Hand-over after the visit to the die-service contractor.

They store, repair and move press dies inside their clients' stamping plants, and they build and maintain their own equipment. Between crane bays they depend on borrowed heavy forklifts. They want a flat, battery-driven die cart that runs without rails, with an operator walking beside it with a radio remote. It needs no automatic navigation. Volume is 60 a year.

- Load: dies up to 30 t, base up to 3.8 x 1.9 m, set down level by crane and centred across the deck. Lengthwise the centre of gravity may lie up to 350 mm from the middle, toward one end that we may mark.
- Travel: 25 m/min loaded. One charge covers a shift of 40 moves, each 100 m loaded and 100 m back empty.
- Floor: level concrete, up to 15 mm out of true under the cart. No wheel may bear more than 160 kN.
- Room: turns end for end in a 7 m aisle. At most 5.0 m long and 2.5 m wide, deck at most 900 mm high.
- Empty mass at most 10 t, lifted by slings.
- Supply: 72 V traction, 11 kW of drive power in all; site chargers give 60 A.
- Indoors, 5 to 40 °C; dies drip oil.
- Safety: it stops by itself for a person or obstacle in its path, at either end, fully loaded. Stop functions to EN ISO 13849-1, level d. A stop button near each corner. A dead cart can be towed away.
- Service: on the client's floor, with hand tools, crane and pallet truck, no pit. The battery comes out without lifting the cart. Bearings, drives and switchgear are catalogue items.
- Works cost: 65,000 euros.

Their works and suppliers cover machining, gear cutting, forging, casting in iron, steel and light metals, plate and tube work, welding, pressing, extrusion, rubber and plastics moulding, coating, electronics and panel wiring.

The designer's answer:

**What the load and the aisle ask for**

The cart and die together weigh about 38.8 t if I keep the cart near 8.8 t. At 2 % rolling resistance that is 7.6 kN of pull, or 850 N m at each of two 450 mm drive wheels. Rolling is easy. Turning end for end in 7 m with a 4.3 m deck is harder, because loaded wheels must scrub.

I consider steering all four corners, but that means four steered units. Two driven wheels on one axle, turning at different speeds, steer the cart and spin it on the spot. With this axle at mid-length the spin circle would be about 5 m, but the cart then needs free wheels at both ends, and a floor 15 mm out of true can lift the driven ones. I put the drive axle 710 mm ahead of the middle and two swivels behind, at 1,500. The far corner then sweeps a radius of √(1,096² + 2,936²) = 3,134 mm, a 6.27 m circle, and one pair of swivels is enough.

The swivels sit under a rocker beam on a lengthwise pin, so the cart stands on three points. The rocker tilts 2° each way, which is 40 mm across the 1,140 mm between swivels. Bars under the deck stop it.

The battery must leave by one end, so it takes the front, and the drives come behind it. The price is 1,440 mm of deck ahead of the axle. The marked end for off-centre dies is therefore the rear; its mark isn't drawn yet.

**Wheels that the floor can bear**

With the die in the middle and the swivels trailing, each drive wheel takes 30 t x 1,700 / 2,410 / 2 = 10.6 t, plus about 3.3 t of cart: 136 kN. On 450 mm diameter and 334 mm of flat tread that is 0.9 MPa. I hold polyurethane to about 1 MPa on this measure; a 350 mm wheel would reach 1.16. Each swivel has three narrow wheels, each free on the axle, because one wide tread would scrub more as it swings. At worst one of them bears an estimated 38 kN, also 0.9 MPa.

The cores are sand-cast steel, drafted from the middle plane, with hub faces and bores machined. At 120 drive cores and 360 swivel cores a year a pattern for each pays, and cutting rims from solid would waste most of the bar. The tread is moulded onto the core.

**Getting torque to the axle**

Two 5.5 kW motors use up the 11 kW. At 1,500 rpm each gives 35 N m; through 144:1 at 85 % that is about 4,250 N m at the wheel, and twice that at peak. For 25 m/min the field is weakened and the motor runs at 2,550 rpm with 2,500 N m left, against 2,100 to reach speed in 3 s.

The spin sets the peak. I estimate 5,850 N m per wheel with the die in the middle and 7,000 with it 400 mm aft, against 8,500. The reducer is rated at 8,000 and takes 12,000 for a moment.

A motor in line with the axle does not fit: reducer, motor, brake and encoder add up to 777 mm, and only 525 remain to the centre line. A helical-bevel reducer on the shaft lets the motor lie along the cart. A torque arm 310 mm long holds it between rubber buffers: 8,500 / 0.31 = 27 kN, or 1.9 MPa on the rubber.

The 42CrMo4 shaft runs in a spherical roller bearing each side of the wheel. At the wheel's shoulder 68 kN x 121 mm bends 110 mm of steel by 63 MPa; at peak torque the 80 mm stub is twisted by 85 MPa. The arm's 27 kN x 154 mm also bends the stub by 83 MPa; its fatigue strength at fillet and keyways has to be worked out. Both housings are bolted under one pad, faced and reamed from one zero after welding, so that the bearings line up.

**The rocker's uneven load**

The swivel wheels trail by 200 mm, so the load does not share evenly between the rocker's two bushes. Reversing with the die 400 mm aft, about 170 kN falls on one of them: 27 MPa on an 80 mm pin, in a catalogue flanged bush 80 mm long. Whether the bush may bear that has to be checked in its catalogue. The swivels turn on bought slewing rings.

**A frame of cut plate**

Sixty frames a year do not pay for press tools or large castings, so the frame is laser- and flame-cut plate, sawn channel and folded sheet, welded. This also serves the cost aim. Two box beams with 25 mm webs run lengthwise, and the drive wheels stand up into them. The 15 mm deck plate is their top flange and rests on ribs and cross beams. A plain 40 mm deck would save about 0.5 t of ribs and channels but add 1.9 t, and the cart would pass 10 t.

A 30 t load at the middle bends the beams by 294 x 0.71 x 1.7 / 2.41 = 147 kN m. Each box, counted without the keel that deepens it, has about 3,500 cm³, so it sees about 21 MPa there. The wheel wells and the cut-back tail are weaker and need a load test. The deck carries an NBR mat, since dies drip oil.

**Battery, and stopping in time**

Four kilometres loaded and four empty take about 15 kWh at 68 % drive efficiency, plus 2.4 for controls. Thirty-six lead-acid cells of 450 Ah hold 32 kWh. Lithium would be lighter, but lead-acid is cheaper and the mass limit allows it. Holes in the doors and notches under the deck vent the gas; whether the notches' 180 cm² suffice on charge is to be worked out to EN 62485-3.

Loaded, the brakes slow the cart by an estimated 0.8 m/s² after 0.1 s. From 25 m/min that is 42 + 108 = 150 mm, inside a scanner stop field of 300. A warning field of 1,500 first slows the cart to 6 m/min, from which a safety edge stops it in 24 mm, edge travel included. The edge stands 26 mm proud of the scanner's hood. Neither stop counts the sensors' and relay's response, and the edge has only 2 mm to spare: both must be recalculated, and the edge deepened or the approach slowed. A safety relay drops both contactors and both brakes.

The power cables run in a conduit along the left beam, the signal cables in conduits behind the skirts, and motor cables cross on a tray. No electric cable leads to the rocker or the swivels; only the slewing rings' grease hoses do, in loops.

**Building and servicing it**

The frame is welded on the upturned deck, then its pads and pivot bores are machined. The drives, built on the bench, are bolted in from below. The rocker follows with its swivels, and its pin goes in through the sounder's opening at the rear. Boxes and cables come next, then the battery.

To remove the battery, the mechanic opens the front doors, unplugs it, takes out two bolts and draws the tray along greased runners. Two catch bolts stop it after 350 mm; they come out once a pallet truck is underneath. Grease nipples sit behind the corner hatches, and covers in the deck reach the slewing rings' bolts.

**Check against the brief**

- 30 t, with its centre of gravity up to 400 mm aft: strength to be tested. The 4.3 x 2.2 m deck holds a 3.8 x 1.9 m base whole only while the base's own middle is within 250 mm of the deck's. At 350 it overhangs by 100, past the safety edge; I must still ask the buyer whether dies lie so.
- 25 m/min: to be tested loaded; the torque suffices on paper, 2,500 N m against 2,100. Shift on one charge: to be tested.
- Floor: met, 40 mm of rocker travel against 15 + 15 x 1,140 / 1,610 = 26, and 136 kN on the worst wheel against 160.
- Turning: the 6.27 m circle fits the aisle; starting a spin under full load is to be tested.
- Size: met, 4,452 mm over the edges, 2,264 over the stop buttons, deck at 800.
- Mass: 8.8 t is an estimate; to be weighed. Four lugs are there for the slings; their strength with only two bearing has to be worked out.
- 72 V and 11 kW: met. The charging circuit is sized for 60 A.
- 5 to 40 °C: to be tested. Oil: missed for the torque arms' natural-rubber buffers, which swell and must become NBR; met otherwise, as the deck mat, safety edges, box seals and grommets are NBR, since EPDM swells in oil.
- Automatic stop: missed for low objects. The scanner looks out above 620 mm and the edge starts at 691, so anything lower is not detected. Taller obstacles: to be tested. The flanks have no guard in a spin; the operator must watch them. Two more safety scanners must sit low on diagonally opposite corners, each watching one end and one flank down to a person lying on the floor. It has to be worked out where they can look along both faces without being the first to hit an obstacle or widening the spin circle too far. Their leads need six ways on the control box's terminal strip, which has three free. The model that follows has neither these scanners nor the catalogue controller and fuse block that I ask for under Service, and may not be released without them. The aisle leaves a spin (7 - 6.27) / 2 = 0.36 m each side, so the board holds the wheels to 5 m/min in a spin, and the safety relay stops the cart above 6. At 6 the tail moves at 0.1 x 3,134 / 805 = 0.39 m/s. The brakes' 46 kN m, on about 135 t m² of loaded cart and rotors, slow it by 46 / 135 x 3.13 = 1.07 m/s², so it stops in 39 + 71 = 110 mm.
- Level d: missed for the slowing to 6 m/min, which runs through the control board alone; the safety relay must monitor it. The rest is to be validated. Four stop buttons: met.
- Towing: to be tested; two pull handles hold the brakes off, and the cart cannot be driven meanwhile.
- Service: greasing is met by eight nipples, except for the swivel wheels' bearings, which have none; how long their first filling lasts has to be worked out. Drawing the battery is to be tested, since the tray's underside is 90 mm up and leaves a pallet truck with 85 mm forks only 5 mm. With the axle in a 15 mm dip and the swivels swung forward, the drawn tray's front, 1,770 mm ahead of the axle, sinks by 15 + 15 x 1,770 / 2,010 = 28 mm. That leaves 62, too little for an ordinary truck. The buyer has yet to say whether the mechanics can bring a low-profile one, with forks no higher than 60 mm. A drive comes out from below, with the cart lifted by crane onto stands; that is to be tested. Catalogue items: missed for the control board, which switches the brakes and carries the fuses; met otherwise. A catalogue controller and fuse block must replace it, and which ones, and how they are wired, has to be worked out. The controller must let the brake coils drop as fast as the board does, or the brakes bite later than the 0.1 s I count on.
- Cost: not costed; to be priced against the 65,000 euros before release. Lead-acid cells, cut plate and catalogue reducers serve it.

The front overhang is the main trade-off. More than about 4.2 t m ahead of the axle tips the empty cart until the battery bay's sides meet the floor as skids. Dies must therefore be set down level, never nose first. No crane manages that every time; the skids, 50 mm up and 1,400 ahead of the axle, then stop the nose at 2°. Whether they bear a 30 t die that comes down on its nose has to be worked out before release, and everyone must stand clear while the crane lowers or lifts.

design.py (build123d, millimetres) builds the pieces and their assembly, and ends with product, the parts list, where each made piece names the folder of its shop programs. Its other words: bodies: what moves as one, the first standing still; joins: how the copies of a body hold; joints: a tree, each at 0 in the pose drawn; stops: copies that meet at the end of a range; couples: gears, screws, belts and cables; rolls: how it runs on the floor; cables: drawn only; order: each copy with the way it comes from, and how far; show: about six seconds of the product at work; along: threaded on before the wire is fixed; carries: the load of its use; yearly: how many are made in a year; spec: the ratings, loads, sizes and flows of such a product; drives: what moves each axis; tools: tool points with their payload. Part 1 of 5:

FILE: design.py
"""BWP-30T trackless battery die cart: a welded frame on two driven wheels and two three-wheel swivels under a rocker.

x runs across the cart, the vented front looks toward -y, and the origin is on the floor under the middle of the deck.
"""
import math
from functools import cache

from build123d import *


# ---- Deck and skin
WIDTH, LENGTH, HEIGHT = 2200, 4300, 800
MAT_T, DECK_T, SKIN_T, DOOR_T = 15, 15, 6, 4
DECK_Z = HEIGHT - MAT_T - DECK_T  # underside of the deck plate
LIP = 4  # the deck stands out over the skin
SIDE_X, END_Y = WIDTH / 2 - LIP, LENGTH / 2 - LIP  # outer faces of the skin
SIDE_IN, END_IN = SIDE_X - SKIN_T, END_Y - SKIN_T
SKIRT_Z, CORNER_W, CORNER_H = 100, 40, 80
POCKET_Y, POCKET_Z, POCKET_W, POCKET_H, POCKET_R = 1340, 650, 196, 150, 25
VENT_Z, VENT_PITCH, VENT_W = 386, 88, 22
VENT_ROWS = [(0, 165, 200), (1, 92, 130), (2, 0, 130)]  # rows from the middle, offset along the cart, length
SLANT_Y, SLANT_Z, SLANT_L, SLANT_W, SLANT_LEAN = (1780, 1925), 388, 320, 24, 15
PEEP_Y, PEEP_Z, PEEP_D = 1655, 398, 20
STOP_Y, STOP_Z, BUTTON_D, BUTTON_HOLE = 1660, 668, 22, 22.3
RECESS_Z, RECESS_W, RECESS_H = 682, 420, 92
HORN_Z, HORN_HOLE, HORN_ARC_R, HORN_ARC, HORN_ARC_W, HORN_PITCH = 495, 92, 90, 34, 12, 124
EDGE_Z, EDGE_H, EDGE_OUT, EDGE_LEAD_X = 712, 42, 80, 1042
RAIL_L, RAIL_H, RAIL_T, RAIL_SCREWS = 2000, 26, 10, range(-900, 901, 300)
SCANNER_Z, SCANNER_W, SCANNER_H, SCANNER_BASE_H = 590, 50, 76, 36
HOOD_W, HOOD_OUT, HOOD_H = 72, 54, 90  # the safety edge gives 26 before hood or scanner touch
SCANNER_OUT = HOOD_OUT - SCANNER_W / 2
SCANNER_PITCH, SCANNER_LEAD_Z, LEAD_HOLE = 40, 610, 12
CLIPS_X, CLIP_OUT, SOUNDER_LEAD_Z = (330, 660, 990), 30, 565
BEND_R = 3  # inside radius of all bends in 3 mm sheet

# ---- Doors: u runs from the hinged edge of the opening to the latch, v up or down, w outward
DOOR_GAP, HINGE_GAP, CAM_PLAY = 3, 4.5, 0.4  # the hinged edge swings in past the panel, 1.2 clear of it
FRONT_W, FRONT_TOP, FRONT_Z, FRONT_MEET = 578, 572, 340, 2
ROSE_X, ROSE_R, ROSE_D = 292, 146, 38
CORNER_HATCH_X, CORNER_HATCH_Z, CORNER_HATCH = 730, 388, (292, 286)
SIDE_HATCH_Y, SIDE_HATCH_Z, SIDE_HATCH = 330, 300, (620, 234)
LATCH_W, LATCH_H, LATCH_T, LATCH_IN, FRONT_LATCH_IN = 32, 115, 6, 42, 36
LATCH_V, LATCH_SCREWS_V, CAM_W = 25, (-5, -45), -18  # the battery tray's lugs pass over the front latch's barrel and under the astragal
HINGE_U, HINGE_W, HINGE_IN, FRONT_HINGE_V, DOOR_SWING = 25, -15, 45, 170, 90
STRIKER_T, ASTRAGAL, ASTRAGAL_Z = 12, (36, 150), 490

# ---- Frame: two box beams, cross beams and a grid of ribs
WEB_T, FLANGE_T, RIB_T = 25, 25, 20
BEAM_Z = 445
FLANGE_Z = BEAM_Z - FLANGE_T
INNER_X, OUTER_X, LEDGE_X = 650, 1000, 590  # outside faces of a box beam's webs; inner edge of its flange
BEAM_X = (INNER_X + OUTER_X) / 2
SHELF_X, SHELF_Y = 540, (-1085, -460)  # the flange is wider over each drive
GUSSET_X, GUSSETS_Y, BRACKET_X = 335, (-1070, -900, -520), SHELF_X + 20  # the torque bracket laps onto the shelf
WELL_L, WELL_TOP, WELL_GAP = 280, 465, 8  # the drive wheel stands up into the beam
GAS_WAY, GAS_WAYS_Y, RIB_GAS_Y = (120, 40), (-1870, -1460), 190  # notches under the deck let the battery's gas out by the front lifting pockets, 180 cm2 in all
DIAPHRAGMS_Y, DIAPHRAGM_HOLE_Z = (-1700, -1340, -900, -520, 290, 750), 660
CHANNEL_H, CHANNEL_W, CHANNEL_T, BAY_PITCH, BAYS = 250, 80, 12, 465, 7
RIBS_X, RIB_H = (-325, 0, 325), 120
SWIVEL_X, SWIVEL_Y, TRAIL = 570, 1500, 200
PIVOT_Z, PIVOT_GAP, PIVOT_T = 495, 270, 25  # the pivot beams stand PIVOT_GAP before and behind the swivels
WIDE_Y = SWIVEL_Y - PIVOT_GAP - PIVOT_T  # the box beams end here
FRAME_Y = BAYS * BAY_PITCH - CHANNEL_T - WIDE_Y  # inner faces of the end beams
CHANNELS_Y = [-FRAME_Y + k * BAY_PITCH for k in range(1, BAYS)]
SWEEP_Z, SWEEP_Y = 485, 1095  # near the swivels the frame is cut back to here, clear of their wheels with the rocker on its stop
ARCH_Z = 575  # underside of the end beams over the battery and the sounder
KEEL_Y, KEEL_Z, KEEL_FLANGE_W = (-440, 1060), 150, 80
BAY_Z, BAY_T, BAY_R, BAY_H, BAY_Y = 55, 10, 15, 115, (-2130, -1000)
SKID_Z, SKID_R, PACKER = 50, 30, (1030, 60, 3)  # the bay's sides reach below its floor, as skids
BAY_W, BAY_BOLT_Z, BAY_BOLTS_Y = 2 * (INNER_X - PACKER[2]), 140, (-2030, -1720, -1410, -1100)
BEARER_L, BEARER_W, BEARER_T, BEARERS_Y, TRAY_BOLT_X = 1230, 80, 20, range(-2090, -1000, 350), 270
LUG_T, LUG_EYE, LUG_EYE_X, LUG_EYE_Z, LUG_R = 25, 32, 1055, 655, 38
POCKET_TOP = POCKET_Z + POCKET_H / 2
POCKET_LIP = (20, DECK_Z - POCKET_TOP, 260)
SERVICE_PLATE, NIPPLES_X, NIPPLE_DROP = (150, 80, 20), (830, 900), 50  # behind each corner hatch
CONDUIT_D, CONDUIT_WALL, LONG_CONDUIT, SIGNAL_CONDUIT, SHORT_CONDUIT = 42, 3, 2080, 1660, 360
CONDUIT_Z, SIGNAL_X, POWER_X = BEAM_Z + CONDUIT_D / 2, 1050, -600  # the power conduit passes 19 from the left tyre
SIGNAL_CONDUIT_Y, POWER_CONDUIT_Y, CONDUIT_NOTCH = 1560, -1700, CONDUIT_D + 2
DROP_HOLE, DROP_BORE, DROP_PITCH = 36, 30, 12  # bushed holes in the flange, all outside the electrical boxes
DROPS = {"front": (1046, 170), "rear": (1046, 1120), "panel": (790, 190)}

# ---- Wheels and drives; s is measured along the axle from the middle of the wheel
WHEEL_D, TRACK, DRIVE_Y = 450, 1610, -710
AXLE_Z = WHEEL_D / 2
DRIVE_TREAD, TREAD_T, TREAD_EDGE = 340, 22, 3  # 136 kN on 450 x 334 is 0.9 MPa
SWIVEL_TREAD, SWIVEL_HUB_L, WHEEL_PITCH, GANG = 100, 106, 110, 3  # three wheels to a swivel, each free on the axle, scrub little as it swings; 38 kN on 450 x 94 is 0.9 MPa
HUB_L, WHEEL_BORE, HUB_BORE, WHEEL_WEB, DRAFT = 190, 110, 100, 32, 1.5
DRIVE_CASTING = (DRIVE_TREAD, HUB_L, 180, 98, 28)  # tread, the hub's length, diameter and cored bore, and the rim's lip
SWIVEL_CASTING = (SWIVEL_TREAD, SWIVEL_HUB_L, 160, 90, 22)
CLAMP_HOLE, WHEEL_CLAMP_PCD = 6.6, 270  # for the milling fixture's screws
WHEEL_KEY, REDUCER_KEY = (28, 16, 160, 10), (22, 14, 220, 9)  # DIN 6885: width, height, length, depth in the shaft
BEARING = (90, 160, 40)  # spherical roller bearing 22218
BEARING_SEAT, CUP_SEAT = BEARING[1] + 0.05, HUB_BORE - 0.05  # G7 in the housings, P7 in the swivel wheels
HOUSING_S, HOUSING_T, HOUSING_R, SEAL_SEAT, HOUSING_PLATE, COVER_SEAT = 180, 70, 115, 15, 75, 250
FOOT_Z, FOOT_T, FOOT_L, FOOT_BOLTS, FOOT_DOWELS = 170, 40, 470, (-205, -155, 155, 205), (-100, 100)
PAD, PAD_STOCK, PAD_WINDOW, PAD_SEAT_S = (510, 480, 25), 5, 340, 172
SHOULDER_GAP, SPIGOT_GAP = 1, 0.25  # each cover stops the shaft one way, and the outer rings can float between them
BEARING_S = HOUSING_S + SEAL_SEAT + SHOULDER_GAP
NUT_S, COVER_S = BEARING_S + BEARING[2], HOUSING_S + HOUSING_T
LOCK_NUT, THREAD_L = (BEARING[0], 108, 120, 16), 20  # lock nut M90 x 2: thread, face, outside, thickness
COLLAR_D, MAIN_SEAL, NECK_D, NECK_SEAL, STUB_D = 125, (125, 150, 12), 100, (100, 125, 12), 80
SEAL_STOP_D, SEAL_LEAD = 135, 6  # the main seal lies against a shoulder, with its lip toward the wheel, so that spent grease lifts the lip and no pressure builds; the lip's lead-in
CONE_END, SHOULDER_R, BEARING_R, HUB_MOUTH = 178, 2.5, 2, 3  # the shaft's taper and fillets, and the chamfer that clears them
COVER_D, COVER_T, COVER_HUB, COVER_H, COVER_ROOM, COVER_PCD = 220, 12, 150, 26, 140, 190
REDUCER_X, REDUCER_HALF, REDUCER_R, REDUCER_TOP, REDUCER_BOLTS, HOLLOW_D = 395, 130, 170, 165, (140, 270), 110
REDUCER_S = REDUCER_X - TRACK / 2
STUB_S, STUB_L = REDUCER_S + REDUCER_HALF, 2 * REDUCER_HALF - 6
STUB_END = STUB_S - STUB_L
REDUCER_KEY_S = STUB_END + STUB_L / 2
STAGES = [(150, 25), (96, 20), (90, 18)]  # pitch radii of wheel and pinion, from the output to the motor
BEVEL_Y, INPUT_Z, LAY_Y, MOTOR_FACE = sum(STAGES[0]), sum(STAGES[2]), 335, 460
MOTOR_D, MOTOR_L, MOTOR_BOX = 220, 400, (165, 300, 380)  # terminal box: top, front, back
MOTOR_FLANGE, MOTOR_PCD, MOTOR_SPIGOT, MOTOR_FLANGE_T, MOTOR_SHAFT = 300, 265, 230, 14, (38, 80)  # IEC flange FF265
BRAKE_D, BRAKE_L, BRAKE_PCD, ENCODER_D, ENCODER_L, ENCODER_PITCH = 165, 77, 145, 58, 40, 72
LEVER_Z, LEVER_L, LEVER_SWING, RELEASE_STROKE = 48, 165, 9, 26  # the brake's hand release
SENSOR_X, SENSOR_D, SENSOR_L, SENSOR_GAP, SENSOR_ARM, FLAG_Z = -125, 12, 55, 2, (62, 70), LEVER_Z + 6  # the sensor that sees the lever at rest
RELEASE_Z, RELEASE_WAY = 255, (-10, 210)  # its handle in the box, and its cable's hole in the keel
ARM_T, ARM_LEVER, BUFFER, BUFFER_FREE, BUFFER_WASHER_T = 30, 310, (140, 38, 25), 28, 15  # buffers as fitted, and their free height; 1.9 MPa at peak torque
ARM_Z = AXLE_Z + REDUCER_TOP

# ---- Rocker and swivels
PIN_D, PIN_PLAY, BOSS_D, PIVOT_BOSS_L, ROCKER_BOSS_L = 80, 0.08, 140, 40, 75
BUSH_D, BUSH_FLANGE, BUSH_FLANGE_T, BUSH_LONG, END_PLAY = 95, 105, 7.5, 80, 0.3  # a catalogue bush; its length includes the flange
BUSH_GRIP, BUSH_BORE = 0.08, PIN_D + 0.07  # the bore closes by about 0.07 as the bush is pressed in
PIVOT_SHIM = (PIN_D + 0.2, 100, 2)  # chosen at assembly to set the end play between the welded beams
GREASE_WAY, GREASE_OUTLET, NIPPLE_D, NIPPLE_THREAD, FITTING_L = 6.75, 4, 8, 9, 18
ROCKER_T, ROCKER_IN, ROCKER_TOP, ROCKER_BOTTOM, ROCKER_BELLY = 25, 215, 729, 390, 150
ROCKER_BOX_X = SWIVEL_X - ROCKER_IN
ROCK, STOP_BAR_X, STOP_BAR = 2, 310, (30, 40)
ACCESS, ACCESS_R, ACCESS_GAP, ACCESS_SEAT, ACCESS_HOLE, ACCESS_PITCH = 440, 40, 2, 490, 410, 370  # a cover in the deck over each slewing ring, under the mat
SUNK_HEAD, SINK_D = 22.4, 23  # ISO 10642 M10
FORK_T, FORK_IN, FORK_GAP, FORK_Z, BRACE_H = 25, GANG * WHEEL_PITCH // 2, 4, 462, 90  # the gap takes up the weld's pull and the bearings' tolerances
FORK_PLATE, FORK_PLATE_R, FORK_PLATE_T, FORK_SPIGOT = (-165, 190, 205), 50, 35, 5
RING_OD, RING_ID, RING_H, RING_STEP, RING_OUTER_PCD, RING_INNER_PCD, RING_BOLTS, RING_HOLE = 408, 222, 60, 10, 372, 258, 20, 18  # slewing ring 010.25.315.03
SEAT_T, SEAT_HOLE, SEAT_PILOT, PILOT_PLAY = 30, 300, 4, 0.2
RING_Z = FORK_Z + FORK_PLATE_T
SEAT_Z = RING_Z + RING_STEP + RING_H - SEAT_PILOT
AXLE_D, CONE, CONE_S, HUB_SEAL = 65, (27, 21, 72), 14, (80, 100, 10)  # taper roller bearing 33013: width, its cup's width, and the abutment at the cone's small end
HUB_PLAY, FITTING_STOCK = 0.06, 0.9  # end play of a wheel, and what its distance tube is turned longer to be fitted
AXLE_PLAY, AXLE_HEAD, AXLE_TAIL, TOMMY_HOLE, AXLE_PITCH, AXLE_NUT = 0.03, 80, 24, 12, 2, (60, 76, 80, 16)  # lock nut M60 x 2: thread, face, outside, thickness
KEEPER, KEEPER_PITCH, KEEPER_BITE, PIN_TAIL = (100, 30, 10), 70, 9, 18

# ---- Battery
CELL, CELL_GAP, CELL_ROWS, POLE_Y, POLE_H = (175, 160, 385), 1, 6, 50, 15
TRAY_T, TRAY_R, TRAY_Y, TRAY_H, TRAY_TONGUE, TONGUE_X = 5, 5, -2090, 385, 40, 480
RUNNER_Z, RUNNER_W, RUNNER_T = BAY_Z + BAY_T + BEARER_T, 100, 5
TRAY_Z = RUNNER_Z + RUNNER_T
TRAY_W, TRAY_L = CELL_ROWS * (CELL[0] + CELL_GAP) + 2 * TRAY_R, CELL_ROWS * (CELL[1] + CELL_GAP)  # inside
TRAY_X, TRAY_LONG = TRAY_W / 2 + TRAY_T, TRAY_L + 2 * TRAY_T  # outside
TRAY_NOSE, NOSE_H = 90, 50  # a low nose finds the guides before the tray passes the door hinges
EAR_Z, EAR_OUT, EAR_R, EAR_HOLE, EYE_Z, EYE_T = 380, 22, 24, 25, 135, 12  # ears for lifting, and an eye for drawing
GUIDE_PLAY, GUIDE_W, GUIDE_T, GUIDE_MOUTH_Y, GUIDE_FLARE = 2, 45, 20, -2100, (20, 40)
CATCH_Y, CATCH_D, CATCH_THREAD, TRAY_DRAW = -2082, 24, 40, 350  # two bolts stop the drawn tray with its centre 180 short of the runners' ends; they come out once a pallet truck is under it
CATCH_BLOCK, TRAY_LUG = (87, 50, 50), (20, 160, 25)  # a block holds each bolt to within 5 of its lug's path, so that it yields at 45 kN
CATCH_Z = FLANGE_Z - CATCH_BLOCK[2] / 2
POLE_Z, LINK_W, LINK_T = TRAY_Z + TRAY_T + CELL[2] + POLE_H, 26, 3
PLUG, PLUG_Z, PLUG_SCREWS = (100, 70, 33), 290, (30, 70)

# ---- Electrical boxes behind the side hatches
BOX_X, BOX_Y, BOX_Z, BOX_D, BOX_L, BOX_EAR, BOX_BOLTS, SHEET_T = 895, 640, 150, 380, 710, 40, (280, 752), 3
BOX_H = FLANGE_Z - BOX_Z
WINDOWS_Y, WINDOW_Z, WINDOW = (430, 640, 850), 330, (180, 60)
PLATE_X, PLATE, PLATE_SCREWS = 870, (310, 680, 6), (280, 650)
PLATE_Z = BOX_Z + SHEET_T + PLATE[2]
BASE_T = 5  # foot of each device
CABLE_TRAY_Z, CABLE_TRAY_W, CABLE_TRAY_H = 312, 660, 25
BOX_SEAL, RELEASE_D = (8, 5.5, 2), 16  # the seal's grip on the sheet, its bulb, which is 7 when free, and its wall
BEACON_Y, BEACON_PCD, BEACON_LEAD_Z = 60, 96, 392
ENTRY_Z, ENTRY_HOLE, ENTRY_PCD, ENTRY_WAYS, DRIP_LOOP = 370, 50, 30, 8, 30  # leads rise from a drip loop to a membrane plate in each end wall
DEVICES = {  # places on the cart, and the spacing of the fixing holes
    "controller": ([(-800, 430), (-800, 850)], (116, 176)),
    "contactor": ([(-800, 600), (-800, 680)], (100, 0)),
    "resistor": ([(-1020, 765)], (0, 96)),
    "isolator": ([(-965, 640)], (0, 96)),
    "fuse": ([(-970, 765), (-965, 365)], (0, 108)),
    "socket": ([(-965, 480)], (0, 76)),
    "strip": ([(995, 835), (-909, 835)], (0, 236)),
    "relay": ([(820, 860)], (128, 0)),
    "converter": ([(950, 420)], (80, 166)),
    "receiver": ([(790, 420)], (80, 136)),
}
BOARD, BOARD_AT, BOARD_HOLES, BOARD_LIFT = (170, 120, 1.6), (860, 660), [(x, y) for x in (-80, 0, 80) for y in (-55, 55)], 10
BOARD_PLUGS = {"supply": (66, -53), "brake right": (44, -53), "brake left": (18, -53), "outputs": (-24, -53), "safety": (-60, -53),
               "radio": (-56, 53), "inputs": (-22, 53), "speed left": (24, 53), "speed right": (56, 53)}
PANEL, PANEL_SCREWS, PANEL_WINDOW = (412, 88), (384, 60), (350, 68)
GAUGE_D, INSTRUMENTS_Y = 52, (-125, -35, 55, 140)  # gauge, red lamp, green lamp, key switch

# ---- The load: a press die
DIE_W, DIE_Y, DIE_SHOE, DIE_H, DIE_HEEL_Y, DIE_LUG_T = 1170, (-1710, 1900), 345, 995, (0, 400), 70
DIE_LUGS_Y, DIE_LUG_PITCH, DIE_PIN = (-1585, 1775), 180, (95, 160)
REMOTE_AT = (820, 120)

PITCH = {3: 0.5, 4: 0.7, 5: 0.8, 6: 1, 8: 1.25, 10: 1.5, 12: 1.75, 16: 2, 20: 2.5, 24: 3}
CLEAR = {3: 3.4, 4: 4.5, 5: 5.5, 6: 6.6, 8: 9, 10: 11, 12: 13.5, 16: 17.5, 20: 22, 24: 25}
SIDES, CUT = (1, -1), Mode.SUBTRACT


# ======== Shorthand for sketches, features and places

def rect(x0, x1, y0, y1, r=0, mode=Mode.ADD):
    with Locations(((x0 + x1) / 2, (y0 + y1) / 2)):
        RectangleRounded(abs(x1 - x0), abs(y1 - y0), r, mode=mode) if r else Rectangle(abs(x1 - x0), abs(y1 - y0), mode=mode)


def outline(*corners, mode=Mode.ADD):
    turn = sum(a[0] * b[1] - b[0] * a[1] for a, b in zip(corners, corners[1:] + corners[:1]))
    Polygon(*(corners if turn > 0 else corners[::-1]), align=None, mode=mode)


def holes(d, points):
    with Locations(*points):
        Circle(d / 2, mode=CUT)


def slots(length, width, points, angle=0):
    with Locations(*points):
        SlotOverall(length, width, rotation=angle, mode=CUT)


def corners_at(sketch, *points):
    return [v for v in sketch.vertices() if any(math.dist((v.X, v.Y), p) < 0.01 for p in points)]


def block(x0, x1, y0, y1, z0, z1, mode=Mode.ADD):
    with Locations(((x0 + x1) / 2, (y0 + y1) / 2, (z0 + z1) / 2)):
        Box(abs(x1 - x0), abs(y1 - y0), abs(z1 - z0), mode=mode)


def rod(d, start, end, points=((0, 0),), mode=Mode.ADD, axis="Z"):
    """Cylinders from start to end along an axis; points are their other two coordinates, in the order x, y, z."""
    k, turn = {"X": (0, (0, 90, 0)), "Y": (1, (90, 0, 0)), "Z": (2, (0, 0, 0))}[axis]
    with Locations(*[(*p[:k], (start + end) / 2, *p[k:]) for p in points]):
        Cylinder(d / 2, abs(end - start), rotation=turn, mode=mode)


def half_section(*points):
    """The sketch of a round piece, from (diameter, z) corners."""
    with BuildSketch(Plane.XZ) as section:
        outline(*[(d / 2, z) for d, z in points])
    return section.sketch


def ring_section(bore, d, z0, z1, edge=0.5):
    return half_section((bore + 2 * edge, z0), (d - 2 * edge, z0), (d, z0 + edge), (d, z1 - edge), (d - 2 * edge, z1), (bore + 2 * edge, z1), (bore, z1 - edge), (bore, z0 + edge))


def bore_mouth(d, z, out, size=1):
    """A lead-in of 45 degrees, to be cut away."""
    return half_section((0, z - out * size), (d, z - out * size), (d + 2 * size, z), (0, z))


def circle(pcd, count, start=0):
    return [(pcd / 2 * math.cos(a), pcd / 2 * math.sin(a)) for a in (math.radians(start + 360 * k / count) for k in range(count))]


def grid(dx, dy, x=0, y=0):
    return [(x + i, y + j) for i in sorted({-dx / 2, dx / 2}) for j in sorted({-dy / 2, dy / 2})]


def place(x, y, z, normal=(0, 0, 1), toward=None):
    return Plane(origin=(x, y, z), x_dir=toward, z_dir=normal).location


def lengthwise(x, t):
    """Place of an upright plate, drawn in (y, z), whose outer face is at x."""
    return place(x - t if x > 0 else x, 0, 0, (1, 0, 0), (0, 1, 0))


def crosswise(y, x=0):
    """Place of an upright plate, drawn in (x, z), whose rear face is at y."""
    return place(x, y, 0, (0, -1, 0), (1, 0, 0))


OVER = Rot(180, 0, 0)


# ======== Deck and skin

@cache
def make_deck_plate():
    with BuildPart() as deck:
        with BuildSketch():
            RectangleRounded(WIDTH, LENGTH, LIP)
            with Locations(*grid(2 * SWIVEL_X, 0, 0, SWIVEL_Y)):
                RectangleRounded(ACCESS + 2 * ACCESS_GAP, ACCESS + 2 * ACCESS_GAP, ACCESS_R + ACCESS_GAP, mode=CUT)
        extrude(amount=DECK_T)
    return deck.part


ACCESS_SCREWS = grid(ACCESS_PITCH, ACCESS_PITCH)


@cache
def make_access_seat():
    """Doubles the deck under its opening, and is welded round its outer edge only; a straight driver reaches all forty screws of a slewing ring through it."""
    with BuildPart() as seat:
        with BuildSketch():
            RectangleRounded(ACCESS_SEAT, ACCESS_SEAT, ACCESS_R)
            Circle(ACCESS_HOLE / 2, mode=CUT)
            holes(10, ACCESS_SCREWS)
        extrude(amount=RIB_T)
    return seat.part


@cache
def make_access_cover():
    """Flush with the deck; the thread in its middle takes an eye bolt for lifting it."""
    with BuildPart() as lid:
        with BuildSketch():
            RectangleRounded(ACCESS, ACCESS, ACCESS_R)
            holes(12, [(0, 0)])
        extrude(amount=DECK_T)
        with Locations(*[(x, y, DECK_T) for x, y in ACCESS_SCREWS]):
            CounterSinkHole(CLEAR[10] / 2, SINK_D / 2, counter_sink_angle=90)
    return lid.part


@cache
def make_deck_mat():
    """Bonded as far back as the last cross beam; its tail lies loose, and folds forward off the access covers."""
    with BuildPart() as mat:
        with BuildSketch():
            RectangleRounded(WIDTH, LENGTH, LIP)
        extrude(amount=MAT_T)
    return mat.part


def skin_outline(half, cut):
    outline((-half, DECK_Z), (-half, SKIRT_Z + CORNER_H), (cut - half, SKIRT_Z), (half - cut, SKIRT_Z), (half, SKIRT_Z + CORNER_H), (half, DECK_Z))


STOP_TAPS = grid(2 * STOP_Y, 0, 0, STOP_Z)  # M22 x 1.5: the stop buttons screw in from outside


@cache
def make_side_skirt():
    """Both sides are cut alike."""
    with BuildPart() as skirt:
        with BuildSketch():
            skin_outline(END_Y, CORNER_W)
            for end in SIDES:
                rect(end * POCKET_Y - POCKET_W / 2, end * POCKET_Y + POCKET_W / 2, POCKET_Z - POCKET_H / 2, POCKET_Z + POCKET_H / 2, POCKET_R, CUT)
                slots(SLANT_L, SLANT_W, [(end * y, SLANT_Z) for y in SLANT_Y], 90 + end * SLANT_LEAN)
                holes(PEEP_D, [(end * PEEP_Y, PEEP_Z)])
            holes(BUTTON_D, STOP_TAPS)
            for row, offset, length in VENT_ROWS:
                slots(length, VENT_W, grid(2 * offset, 2 * row * VENT_PITCH, DRIVE_Y, VENT_Z))
            rect(-RECESS_W / 2, RECESS_W / 2, RECESS_Z - RECESS_H / 2, RECESS_Z + RECESS_H / 2, 3, CUT)
            rect(SIDE_HATCH_Y, SIDE_HATCH_Y + SIDE_HATCH[0], SIDE_HATCH_Z - SIDE_HATCH[1] / 2, SIDE_HATCH_Z + SIDE_HATCH[1] / 2, 3, CUT)
        extrude(amount=SKIN_T)
    return skirt.part


END_TAPS = [(x, EDGE_Z) for x in RAIL_SCREWS]
HORN_TAPS = grid(HORN_PITCH, 0, 0, HORN_Z)


def end_panel_outline():
    skin_outline(SIDE_IN, CORNER_W - SKIN_T)
    for side in SIDES:
        rect(side * CORNER_HATCH_X, side * (CORNER_HATCH_X + CORNER_HATCH[0]), CORNER_HATCH_Z - CORNER_HATCH[1] / 2, CORNER_HATCH_Z + CORNER_HATCH[1] / 2, 3, CUT)
    holes(LEAD_HOLE, [(0, SCANNER_LEAD_Z), (EDGE_LEAD_X, EDGE_Z)])
    holes(5, END_TAPS)


@cache
def make_front_panel():
    with BuildPart() as panel:
        with BuildSketch():
            end_panel_outline()
            rect(-FRONT_W, FRONT_W, 0, FRONT_TOP, 3, CUT)
        extrude(amount=SKIN_T)
    return panel.part


@cache
def make_rear_panel():
    """The sounder's opening also lets the pivot pin in."""
    with BuildPart() as panel:
        with BuildSketch():
            end_panel_outline()
            holes(HORN_HOLE, [(0, HORN_Z)])
            holes(5, HORN_TAPS)
            for angle in (0, 90, 180, 270):
                SlotArc(Edge.make_circle(HORN_ARC_R, Plane((0, HORN_Z, 0)), angle - HORN_ARC / 2, angle + HORN_ARC / 2), HORN_ARC_W, mode=CUT)
        extrude(amount=SKIN_T)
    return panel.part


@cache
def make_recess_wall():
    """Two of these angles frame the instrument recess."""
    x, y = RECESS_W / 2 + SHEET_T, RECESS_H / 2 + SHEET_T
    with BuildPart() as wall:
        with BuildSketch() as section:
            outline((-x, -y), (-x, -y - SHEET_T), (x + SHEET_T, -y - SHEET_T), (x + SHEET_T, y), (x, y), (x, -y))
            fillet(corners_at(section, (x, -y)), BEND_R)
            fillet(corners_at(section, (x + SHEET_T, -y - SHEET_T)), BEND_R + SHEET_T)
        extrude(amount=SIDE_IN - OUTER_X)
    return wall.part


@cache
def make_instrument_panel():
    with BuildPart() as panel:
        with BuildSketch():
            RectangleRounded(*PANEL, 3)
            holes(GAUGE_D + 0.3, [(INSTRUMENTS_Y[0], 0)])
            holes(BUTTON_HOLE, [(y, 0) for y in INSTRUMENTS_Y[1:]])
            holes(CLEAR[6], grid(*PANEL_SCREWS))
        extrude(amount=SHEET_T)
    return panel.part


@cache
def make_scanner_bracket():
    """A channel: shelf below, hood above. Its back lies on z = 0, and y = 0 is the top of the shelf."""
    top = HOOD_H - SHEET_T
    with BuildPart() as bracket:
        with BuildSketch(Plane.YZ) as section:
            rect(-SHEET_T, top, 0, HOOD_OUT)
            rect(0, top - SHEET_T, SHEET_T, HOOD_OUT, mode=CUT)
            fillet(corners_at(section, (0, SHEET_T), (top - SHEET_T, SHEET_T)), BEND_R)
            fillet(corners_at(section, (-SHEET_T, 0), (top, 0)), BEND_R + SHEET_T)
        extrude(amount=HOOD_W / 2, both=True)
        rod(LEAD_HOLE + 4, 0, SHEET_T, [(0, SCANNER_LEAD_Z - SCANNER_Z)], CUT)
        rod(CLEAR[3], -SHEET_T, 0, grid(SCANNER_PITCH, 0, 0, SCANNER_OUT), CUT, "Y")
    return bracket.part


RAIL_SECTION = [(side * y, z) for side in SIDES for y, z in [(RAIL_H / 2 - 1, 0), (RAIL_H / 2 - 1, 5), (RAIL_H / 2, 5), (RAIL_H / 2 - 2, RAIL_T), (6, RAIL_T), (6, 4)][::side]]


@cache
def make_edge_rail():
    """An extrusion with two barbs, over which the safety edge is clipped."""
    with BuildPart() as rail:
        with BuildSketch(Plane.YZ):
            outline(*RAIL_SECTION)
        extrude(amount=RAIL_L / 2, both=True)
        rod(CLEAR[5], 0, RAIL_T, [(x, 0) for x in RAIL_SCREWS], CUT)
    return rail.part


# ======== Doors

def latch_holes(u):
    holes(BUTTON_HOLE, [(u, LATCH_V)])
    holes(CLEAR[4], [(u, v) for v in LATCH_SCREWS_V])


def hatch(width, height):
    with BuildPart() as leaf:
        with BuildSketch():
            rect(HINGE_GAP, width - DOOR_GAP, DOOR_GAP - height / 2, height / 2 - DOOR_GAP, 2)
            latch_holes(width - LATCH_IN)
        extrude(amount=DOOR_T)
    return leaf.part


@cache
def make_corner_hatch():
    return hatch(*CORNER_HATCH)


@cache
def make_side_hatch():
    return hatch(*SIDE_HATCH)


def front_door(up):
    with BuildPart() as leaf:
        with BuildSketch():
            rect(HINGE_GAP, FRONT_W - FRONT_MEET, up * (SKIRT_Z - FRONT_Z), up * (FRONT_TOP - DOOR_GAP - FRONT_Z), 2)
            holes(ROSE_D, [(FRONT_W - ROSE_X + u, v) for u, v in circle(2 * ROSE_R, 6)])  # they vent the battery
            if up > 0:
                latch_holes(FRONT_W - FRONT_LATCH_IN)
        extrude(amount=DOOR_T)
    return leaf.part


@cache
def make_left_door():
    return front_door(1)


@cache
def make_right_door():
    return front_door(-1)


@cache
def make_astragal():
    """Welded behind the right door; the left door shuts on it and holds both."""
    with BuildPart() as strip:
        with BuildSketch():
            RectangleRounded(*ASTRAGAL, 3)
        extrude(amount=DOOR_T)
    return strip.part


@cache
def make_striker():
    """Drawn in (u, w) from the edge of the opening: the hatch shuts on its nose, and the cam runs behind it."""
    with BuildPart() as striker:
        with BuildSketch():
            outline((-14, -DOOR_T), (-14, CAM_W + CAM_PLAY), (26, CAM_W + CAM_PLAY), (26, -SKIN_T), (-1, -SKIN_T), (-1, -DOOR_T))
        extrude(amount=STRIKER_T)
    return striker.part


@cache
def make_door_keeper():
    """Stands on the battery tray as the striker of the front doors."""
    root = -END_Y - TRAY_Y
    with BuildPart() as keeper:
        with BuildSketch():
            outline((-10, -DOOR_T), (-10, CAM_W + CAM_PLAY), (8, CAM_W + CAM_PLAY), (8, root), (40, root), (40, -DOOR_T))
        extrude(amount=STRIKER_T)
    return keeper.part


@cache
def make_hinge_fixed_leaf():
    """A gooseneck round the door's edge; the open door lies on its arm. The pin's axis is y."""
    arm = -DOOR_T - HINGE_W
    with BuildPart() as leaf:
        block(-35 - HINGE_U, -4 - HINGE_U, -15, 15, -SKIN_T - HINGE_W - 4, -SKIN_T - HINGE_W)
        block(-22 - HINGE_U, -12 - HINGE_U, -6, 6, -42, -SKIN_T - HINGE_W)
        block(-22 - HINGE_U, 3, -6, 6, -42, -32)
        block(-arm, 3, -6, 6, -42, 0)
        rod(2 * arm - 1, -6, 6, axis="Y")
        rod(8.1, -6, 6, mode=CUT, axis="Y")
    return leaf.part


@cache
def make_hinge_moving_leaf():
    arm = -DOOR_T - HINGE_W
    with BuildPart() as leaf:
        for side in SIDES:
            block(0, 30, side * 6.2, side * 13, -4, arm)
            rod(18, side * 6.2, side * 13, axis="Y")
        block(16, 30, -13, 13, arm - 6, arm)
        rod(8, -13, 13, axis="Y")
    return leaf.part


def quadrant(r, start, end):
    outline((0, 0), *[(r * math.cos(math.radians(a)), r * math.sin(math.radians(a))) for a in range(start, end + 1, 15)])


@cache
def make_latch_body():
    with BuildPart() as body:
        with BuildSketch():
            rect(-LATCH_W / 2, LATCH_W / 2, -LATCH_H / 2 - LATCH_V, LATCH_H / 2 - LATCH_V, 5)
            holes(4, [(0, v - LATCH_V) for v in LATCH_SCREWS_V])
        extrude(amount=LATCH_T)
        rod(22, CAM_W + 0.2, 0)
        rod(14.2, CAM_W, LATCH_T, mode=CUT)
        with BuildSketch(Plane.XY.offset(LATCH_T)):  # a quarter turn for the handle's lug
            quadrant(13, 0, 120)
        extrude(amount=-3, mode=CUT)
    return body.part


@cache
def make_latch_handle():
    with BuildPart() as handle:
        with BuildSketch(Plane.XY.offset(LATCH_T + 0.1)):
            rect(-12, 12, -51 - LATCH_V, 50 - LATCH_V, 4)
        extrude(amount=4)
        rod(14, CAM_W, LATCH_T + 0.1)
        with BuildSketch(Plane.XY.offset(LATCH_T + 0.1)):
            quadrant(12, 90, 120)
        extrude(amount=-2.9)
        block(-4, 4, -4, 4, CAM_W - 2.8, CAM_W)
        rod(5, CAM_W - 3, CAM_W + 9, mode=CUT)
    return handle.part


@cache
def make_latch_cam():
    with BuildPart() as cam:
        with BuildSketch():
            rect(-9, 40, -8, 8, 5)
            Rectangle(8.1, 8.1, mode=CUT)
        extrude(amount=-3)
    return cam.part


# ======== Frame

def plate(x0, x1, y0, y1, t):
    with BuildPart() as flat:
        with BuildSketch():
            rect(x0, x1, y0, y1)
        extrude(amount=t)
    return flat.part


PANEL_TAPS = grid(*PANEL_SCREWS, 0, RECESS_Z)


def gas_ways(*places):
    length, depth = GAS_WAY
    for y in places:
        rect(y - length / 2, y + length / 2, DECK_Z - depth, DECK_Z + depth, 20, CUT)


def web_notches():
    rect(DRIVE_Y - WELL_L / 2, DRIVE_Y + WELL_L / 2, FLANGE_Z, WELL_TOP, 15, CUT)
    gas_ways(*GAS_WAYS_Y)


@cache
def make_outer_web():
    with BuildPart() as web:
        with BuildSketch():
            rect(-FRAME_Y, FRAME_Y, BEAM_Z, DECK_Z)
            rect(-PANEL_WINDOW[0] / 2, PANEL_WINDOW[0] / 2, RECESS_Z - PANEL_WINDOW[1] / 2, RECESS_Z + PANEL_WINDOW[1] / 2, 12, CUT)
            holes(6, PANEL_TAPS)
            web_notches()
        extrude(amount=WEB_T)
    return web.part


@cache
def make_inner_web():
    with BuildPart() as web:
        with BuildSketch():
            outline((-FRAME_Y, BEAM_Z), (SWEEP_Y, BEAM_Z), (WIDE_Y, SWEEP_Z), (WIDE_Y, DECK_Z), (-FRAME_Y, DECK_Z))
            web_notches()
        extrude(amount=WEB_T)
    return web.part


@cache
def make_diaphragm():
    half = (OUTER_X - INNER_X) / 2 - WEB_T
    with BuildPart() as rib:
        with BuildSketch() as sketch:
            rect(-half, half, BEAM_Z, DECK_Z)
            chamfer(sketch.vertices(), 20)  # clears the webs' fillet welds
            holes(130, [(0, DIAPHRAGM_HOLE_Z)])
        extrude(amount=RIB_T)
    return rib.part


BOX_TAPS = grid(*BOX_BOLTS, BOX_X, BOX_Y)
BEACON_TAPS = grid(BEACON_PCD, 0, BOX_X, BEACON_Y)


@cache
def make_beam_flange():
    """Over the electrical box it is unbroken, and seal-welded to the skirt."""
    end = FRAME_Y + WEB_T
    with BuildPart() as flange:
        with BuildSketch() as sketch:
            run = LEDGE_X - SHELF_X
            shelf = [(LEDGE_X, SHELF_Y[1] + run), (SHELF_X, SHELF_Y[1]), (SHELF_X, SHELF_Y[0]), (LEDGE_X, SHELF_Y[0] - run)]
            outline((LEDGE_X, -end), (SIDE_IN, -end), (SIDE_IN, end), (OUTER_X - WEB_T, end), (OUTER_X - WEB_T, SWEEP_Y), (LEDGE_X, SWEEP_Y), *shelf)
            fillet(corners_at(sketch, (OUTER_X - WEB_T, SWEEP_Y), shelf[0], shelf[-1]), 15)
            with Locations((TRACK / 2, DRIVE_Y)):
                RectangleRounded(DRIVE_TREAD + 2 * WELL_GAP, WELL_L, 15, mode=CUT)
            holes(DROP_HOLE, DROPS.values())
            holes(8, BOX_TAPS)
            holes(6, BEACON_TAPS)
        extrude(amount=FLANGE_T)
    return flange.part


@cache
def make_end_beam():
    with BuildPart() as beam:
        with BuildSketch():
            rect(-OUTER_X, OUTER_X, BEAM_Z, DECK_Z)
            rect(-INNER_X, INNER_X, 0, ARCH_Z, 40, CUT)
        extrude(amount=WEB_T)
    return beam.part


@cache
def make_pivot_beam():
    half = OUTER_X - WEB_T
    with BuildPart() as beam:
        with BuildSketch():
            outline((-half, DECK_Z), (-half, SWEEP_Z), (-300, SWEEP_Z), (-120, ROCKER_BOTTOM - 10), (120, ROCKER_BOTTOM - 10), (300, SWEEP_Z), (half, SWEEP_Z), (half, DECK_Z))
            holes(BOSS_D + 0.4, [(0, PIVOT_Z)])
        extrude(amount=PIVOT_T)
    return beam.part


@cache
def make_cross_beam():
    with BuildPart() as channel:
        with BuildSketch(Plane.YZ):
            rect(-CHANNEL_H / 2, CHANNEL_H / 2, 0, CHANNEL_W)
            rect(CHANNEL_T - CHANNEL_H / 2, CHANNEL_H / 2 - CHANNEL_T, CHANNEL_T, CHANNEL_W, mode=CUT)
        extrude(amount=INNER_X, both=True)
    return channel.part


@cache
def make_deck_rib():
    """The notch passes the upper flange of the next cross beam."""
    with BuildPart() as rib:
        with BuildSketch():
            rect(0, BAY_PITCH - CHANNEL_T, DECK_Z - RIB_H, DECK_Z)
            rect(BAY_PITCH - CHANNEL_W - 6, BAY_PITCH, DECK_Z - CHANNEL_T - 1, DECK_Z, mode=CUT)
            gas_ways(RIB_GAS_Y)
        extrude(amount=RIB_T)
    return rib.part


@cache
def make_tail_rib():
    return plate(SWIVEL_Y + PIVOT_GAP + PIVOT_T, FRAME_Y, DECK_Z - RIB_H, DECK_Z, RIB_T)


@cache
def make_stop_bar():
    with BuildPart() as bar:
        with BuildSketch(Plane.XZ):
            Rectangle(STOP_BAR[1], STOP_BAR[0])
        extrude(amount=PIVOT_GAP, both=True)
    return bar.part


@cache
def make_lifting_lug():
    nose, foot, lip = [(LUG_EYE_X + LUG_R, LUG_EYE_Z + side * 16) for side in (-1, 1)], LUG_EYE_Z - 120, SIDE_IN - POCKET_LIP[0]
    with BuildPart() as lug:
        with BuildSketch() as sketch:
            outline((OUTER_X, DECK_Z), (OUTER_X, foot), (OUTER_X + 15, foot), *nose, (lip, POCKET_TOP), (lip, DECK_Z))
            fillet(corners_at(sketch, *nose), LUG_R)
            holes(LUG_EYE, [(LUG_EYE_X, LUG_EYE_Z)])
        extrude(amount=LUG_T)
    return lug.part


@cache
def make_pocket_lip():
    """Backs the pocket's top edge, on which the shackle leans."""
    with BuildPart() as bar:
        with BuildSketch(Plane.XZ):
            Rectangle(*POCKET_LIP[:2])
        extrude(amount=POCKET_LIP[2] / 2, both=True)
    return bar.part


@cache
def make_keel():
    """Deepens the beam between the axles."""
    with BuildPart() as keel:
        with BuildSketch():
            outline((KEEL_Y[0], FLANGE_Z), (KEEL_Y[0] + 150, KEEL_Z), (KEEL_Y[1] - 100, KEEL_Z), (KEEL_Y[1], FLANGE_Z))
            slots(*WINDOW, [(y, WINDOW_Z) for y in WINDOWS_Y])
            holes(40, [RELEASE_WAY])
        extrude(amount=WEB_T)
    return keel.part


@cache
def make_keel_flange():
    return plate(-KEEL_FLANGE_W / 2, KEEL_FLANGE_W / 2, KEEL_Y[0] + 135, KEEL_Y[1] - 85, WEB_T)


@cache
def make_bay_side():
    """Its lower edge is a skid, which meets the floor if the nose is overloaded."""
    with BuildPart() as side:
        with BuildSketch() as sketch:
            rect(-END_IN, BAY_Y[1], SKID_Z, FLANGE_Z)
            fillet(sketch.vertices().group_by(Axis.Y)[0], SKID_R)
            slots(240, 130, [(y, 280) for y in (-1850, -1400)])  # air for the battery
            holes(CLEAR[16], [(y, BAY_BOLT_Z) for y in BAY_BOLTS_Y])
            holes(CLEAR[CATCH_D], [(CATCH_Y, CATCH_Z)])
        extrude(amount=WEB_T)
    return side.part


@cache
def make_catch_block():
    """Welded into the corner of bay side and flange; the thread is at the tray's end, z = 0."""
    length, width, height = CATCH_BLOCK
    with BuildPart() as catch:
        with BuildSketch():
            Rectangle(width, height)
            Circle(CATCH_D / 2, mode=CUT)
        extrude(amount=length)
        rod(CLEAR[CATCH_D], CATCH_THREAD, length, mode=CUT)
    return catch.part


@cache
def make_bay_packer():
    """Slid in beside the raised pan; its thickness is chosen to fill the gap."""
    with BuildPart() as packer:
        with BuildSketch():
            with Locations((sum(BAY_BOLTS_Y) / len(BAY_BOLTS_Y), BAY_BOLT_Z)):
                RectangleRounded(*PACKER[:2], 10)
            holes(CLEAR[20], [(y, BAY_BOLT_Z) for y in BAY_BOLTS_Y])
        extrude(amount=PACKER[2])
    return packer.part


@cache
def make_bay_floor():
    """A pan along x that is raised between the bay's sides with the battery on it; in service the tray is drawn out by the doors."""
    with BuildPart() as floor:
        add(trough(BAY_W, BAY_H, BAY_T, BAY_R, *BAY_Y))
        rod(CLEAR[16], -BAY_W / 2, BAY_W / 2, [(x, BAY_BOLT_Z - BAY_Z) for x in BAY_BOLTS_Y], CUT, "Y")
    return floor.part


TRAY_BOLT_Y = TRAY_Y - TRAY_TONGUE / 2
BEARER_TAPS = grid(2 * TRAY_BOLT_X, 0, 0, TRAY_BOLT_Y - BEARERS_Y[0])


@cache
def make_bearer():
    """Four of these stiffen the pan and carry the tray; the front one takes its bolts."""
    with BuildPart() as bearer:
        with BuildSketch():
            RectangleRounded(BEARER_L, BEARER_W, 8)
            holes(12, BEARER_TAPS)
        extrude(amount=BEARER_T)
    return bearer.part


@cache
def make_tray_runner():
    """The tray slides on two of these, greased."""
    with BuildPart() as runner:
        with BuildSketch():
            rect(-RUNNER_W / 2, RUNNER_W / 2, *BAY_Y, 5)
            holes(CLEAR[12], [(0, TRAY_BOLT_Y)])
        extrude(amount=RUNNER_T)
    return runner.part


@cache
def make_tray_guide():
    """Flared at the mouth; the hook at its end stops the tray where the bolts fit."""
    x, home, (flare, lead_in) = TRAY_X + GUIDE_PLAY, TRAY_Y + TRAY_LONG + TRAY_NOSE, GUIDE_FLARE
    with BuildPart() as guide:
        with BuildSketch():
            outline((x, GUIDE_MOUTH_Y + lead_in), (x + flare, GUIDE_MOUTH_Y), (x + GUIDE_W, GUIDE_MOUTH_Y), (x + GUIDE_W, BAY_Y[1]), (x - GUIDE_W, BAY_Y[1]), (x - GUIDE_W, home), (x, home))
        extrude(amount=GUIDE_T)
    return guide.part


FOOT_S = HOUSING_S + HOUSING_T / 2
PAD_TAPS, PAD_DOWELS = [[(side * FOOT_S, y) for side in SIDES for y in row] for row in (FOOT_BOLTS, FOOT_DOWELS)]
PAD_CLAMPS = grid(280, 410) + grid(0, 410)


def pad_outline():
    with BuildSketch() as frame:
        RectangleRounded(*PAD[:2], 8)
        RectangleRounded(DRIVE_TREAD + 2 * WELL_GAP, PAD_WINDOW, 15, mode=CUT)
    return frame.sketch


@cache
def make_bearing_pad():
    """A frame round the wheel, so that both housings' seats, at z = 0, and their dowel holes are cut from one zero."""
    with BuildPart() as pad:
        with BuildSketch(Plane.XY.offset(-PAD_STOCK)):
            add(pad_outline())
            holes(20, PAD_TAPS)
            holes(12, PAD_DOWELS)
            holes(CLAMP_HOLE, PAD_CLAMPS)
        extrude(amount=PAD[2] + PAD_STOCK)
        for side in SIDES:
            block(side * PAD_SEAT_S, side * PAD[0], -PAD[1], PAD[1], -PAD_STOCK, 0, CUT)
        with Locations(*PAD_DOWELS):
            Cone(7, 6, 1, align=(Align.CENTER, Align.CENTER, Align.MIN), mode=CUT)
    return pad.part


@cache
def make_drive_gusset():
    """Ties the flange's shelf and the torque bracket to web and deck; the notch locates the power conduit."""
    step, notch = BEAM_Z + FLANGE_T, grid(CONDUIT_NOTCH, 0, -POWER_X, BEAM_Z + CONDUIT_NOTCH)
    with BuildPart() as gusset:
        with BuildSketch() as sketch:
            outline((GUSSET_X, step), (BRACKET_X, step), (BRACKET_X, BEAM_Z), (INNER_X, BEAM_Z), (INNER_X, DECK_Z), (GUSSET_X, DECK_Z))
            rect(notch[0][0], notch[1][0], BEAM_Z, BEAM_Z + CONDUIT_NOTCH, mode=CUT)
            fillet(corners_at(sketch, *notch), 20)
            chamfer(corners_at(sketch, (INNER_X, BEAM_Z)), 12)  # clears the web's fillet weld
        extrude(amount=RIB_T)
    return gusset.part


HANGER = (REDUCER_X, DRIVE_Y - ARM_LEVER)


@cache
def make_torque_bracket():
    """Spans two gussets, with the hanger bolt between them."""
    seat = BUFFER[0] / 2 + 4
    with BuildPart() as bracket:
        with BuildSketch():
            rect(HANGER[0] - seat, BRACKET_X, HANGER[1] - seat, GUSSETS_Y[1] + RIB_T)
            holes(20, [HANGER])
        extrude(amount=FLANGE_T)
    return bracket.part


SERVICE_X = sum(NIPPLES_X) / 2
SERVICE_TAPS = [(x - SERVICE_X, -NIPPLE_DROP) for x in NIPPLES_X]


@cache
def make_service_plate():
    """Two grease nipples in front, and their hoses behind."""
    width, height, t = SERVICE_PLATE
    with BuildPart() as manifold:
        with BuildSketch() as sketch:
            rect(-width / 2, width / 2, -height, 0)
            fillet(sketch.vertices().group_by(Axis.Y)[0], 15)
            holes(NIPPLE_D, SERVICE_TAPS)
        extrude(amount=t)
    return manifold.part


def tube(d, wall, length):
    with BuildPart() as pipe:
        with BuildSketch():
            Circle(d / 2)
            Circle(d / 2 - wall, mode=CUT)
        extrude(amount=length)
    return pipe.part


@cache
def make_long_conduit():
    return tube(CONDUIT_D, CONDUIT_WALL, LONG_CONDUIT)


@cache
def make_signal_conduit():
    return tube(CONDUIT_D, CONDUIT_WALL, SIGNAL_CONDUIT)

@cache
def make_short_conduit():
    return tube(CONDUIT_D, CONDUIT_WALL, SHORT_CONDUIT)


def trough(width, height, t, r, start, end):
    """A folded U along x, with its underside on z = 0; width is outside."""
    with BuildPart() as folded:
        with BuildSketch(Plane.YZ.offset(start)) as section:
            rect(-width / 2, width / 2, 0, height)
            rect(t - width / 2, width / 2 - t, t, height, mode=CUT)
            fillet(corners_at(section, *grid(width - 2 * t, 0, 0, t)), r)
            fillet(corners_at(section, *grid(width, 0)), r + t)
        extrude(amount=end - start)
    return folded.part


TIE_HOLE, TIE_HOLES = 8, [(x, y) for x in (-600, -300, 300, 600) for y in range(-280, 281, 40)]  # the cables are tied down here


@cache
def make_cable_tray():
    with BuildPart() as tray:
        add(trough(CABLE_TRAY_W, CABLE_TRAY_H, SHEET_T, BEND_R, -INNER_X, INNER_X))
        rod(TIE_HOLE, 0, SHEET_T, TIE_HOLES, CUT)
    return tray.part


# ======== Wheels

def rim_d(z):
    return WHEEL_D - 2 * TREAD_T - 2 * abs(z) * math.tan(math.radians(DRAFT))


def wheel_casting(tread, hub_length, hub_d, cored, rim_t, stock=0):
    """Hub, web and rim, drafted from the middle plane; stock is left on the hub's faces."""
    rim, hub, web, slope = tread / 2, hub_length / 2 + stock, WHEEL_WEB / 2, 2 * math.tan(math.radians(DRAFT + 1))
    lip = rim_d(rim) - 2 * rim_t
    roots = [((lip - slope * (rim - web)) / 2, web), ((hub_d + slope * (hub_length / 2 - web)) / 2, web)]
    half = [(rim_d(rim) / 2, rim), (lip / 2, rim), *roots, ((hub_d - slope * stock) / 2, hub), (cored / 2, hub)]
    with BuildPart() as casting:
        with BuildSketch(Plane.XZ) as section:
            outline((rim_d(0) / 2, 0), *half, *[(r, -z) for r, z in half[::-1]])
            fillet(corners_at(section, *roots, *[(r, -z) for r, z in roots]), 15)
        revolve(axis=Axis.Z)
    return casting.part


WHEEL_CLAMPS = circle(WHEEL_CLAMP_PCD, 6)


@cache
def make_drive_wheel_core():
    width, height, _, depth = WHEEL_KEY
    with BuildPart() as core:
        add(wheel_casting(*DRIVE_CASTING))
        rod(CLAMP_HOLE, -WHEEL_WEB, WHEEL_WEB, WHEEL_CLAMPS, CUT)
        rod(WHEEL_BORE, -HUB_L / 2, HUB_L / 2, mode=CUT)
        for side in SIDES:
            revolve(bore_mouth(WHEEL_BORE, side * HUB_L / 2, side, HUB_MOUTH), Axis.Z, mode=CUT)
        block(0, WHEEL_BORE / 2 + height - depth + 0.4, -width / 2, width / 2, -HUB_L / 2, HUB_L / 2, CUT)
    return core.part


@cache
def make_swivel_wheel_core():
    with BuildPart() as core:
        add(wheel_casting(*SWIVEL_CASTING))
        rod(CLAMP_HOLE, -WHEEL_WEB, WHEEL_WEB, WHEEL_CLAMPS, CUT)
        for side in SIDES:
            rod(CUP_SEAT, side * CONE_S, side * SWIVEL_HUB_L / 2, mode=CUT)
            revolve(bore_mouth(CUP_SEAT, side * SWIVEL_HUB_L / 2, side), Axis.Z, mode=CUT)
    return core.part


def tyre(tread):
    side = tread / 2
    half = [(rim_d(side), side), (WHEEL_D - 2 * TREAD_EDGE, side), (WHEEL_D, side - TREAD_EDGE)]
    with BuildPart() as band:
        revolve(half_section((rim_d(0), 0), *half, *[(d, -z) for d, z in half[::-1]]), Axis.Z)
    return band.part


@cache
def make_drive_tyre():
    return tyre(DRIVE_TREAD)


@cache
def make_swivel_tyre():
    return tyre(SWIVEL_TREAD)


# ======== Drive

# With 68 kN on each bearing the shaft bends by 63 MPa at the wheel's shoulder, and by 36 at the end of its taper.
# At peak torque the stub is twisted by 85 MPa, and its two keys bear 145 MPa.
SEAT_D, WHEEL_SEAT_D, STUB_SEAT_D = BEARING[0] + 0.02, WHEEL_BORE + 0.08, STUB_D - 0.03  # m6, s6 and g6
SHAFT_END, RELIEF_D, RELIEF_W = NUT_S + THREAD_L, 87, 4
SHAFT_PROFILE = [  # (diameter, s) from the outer end to the reducer's
    (86, SHAFT_END), (BEARING[0], SHAFT_END - 2), (BEARING[0], NUT_S + RELIEF_W), (RELIEF_D, NUT_S + RELIEF_W), (RELIEF_D, NUT_S), (SEAT_D, NUT_S),
    (SEAT_D, CONE_END), (WHEEL_SEAT_D, HUB_L / 2), (WHEEL_SEAT_D, -HUB_L / 2), (COLLAR_D, -HUB_L / 2),
    (COLLAR_D, SEAL_LEAD - BEARING_S), (COLLAR_D - SEAL_LEAD, -BEARING_S), (SEAT_D, -BEARING_S), (SEAT_D, -NUT_S), (RELIEF_D, -NUT_S), (RELIEF_D, -NUT_S - RELIEF_W),
    (BEARING[0], -NUT_S - RELIEF_W), (BEARING[0], 2 - SHAFT_END), (86, -SHAFT_END),
    (STUB_SEAT_D, -SHAFT_END), (STUB_SEAT_D, STUB_END + 1), (STUB_SEAT_D - 2, STUB_END)]
SHAFT_FILLETS = {(WHEEL_SEAT_D, -HUB_L / 2): SHOULDER_R, (SEAT_D, -BEARING_S): BEARING_R, (STUB_SEAT_D, -SHAFT_END): SHOULDER_R}
KEYWAYS = [(WHEEL_KEY, WHEEL_BORE, 0, 1), *[(REDUCER_KEY, STUB_D, REDUCER_KEY_S, side) for side in SIDES]]
KEY_GRIP = 0.04  # the shaft's keyways are P9
END_THREAD = 36  # depth of the M20 thread for the reducer's end plate
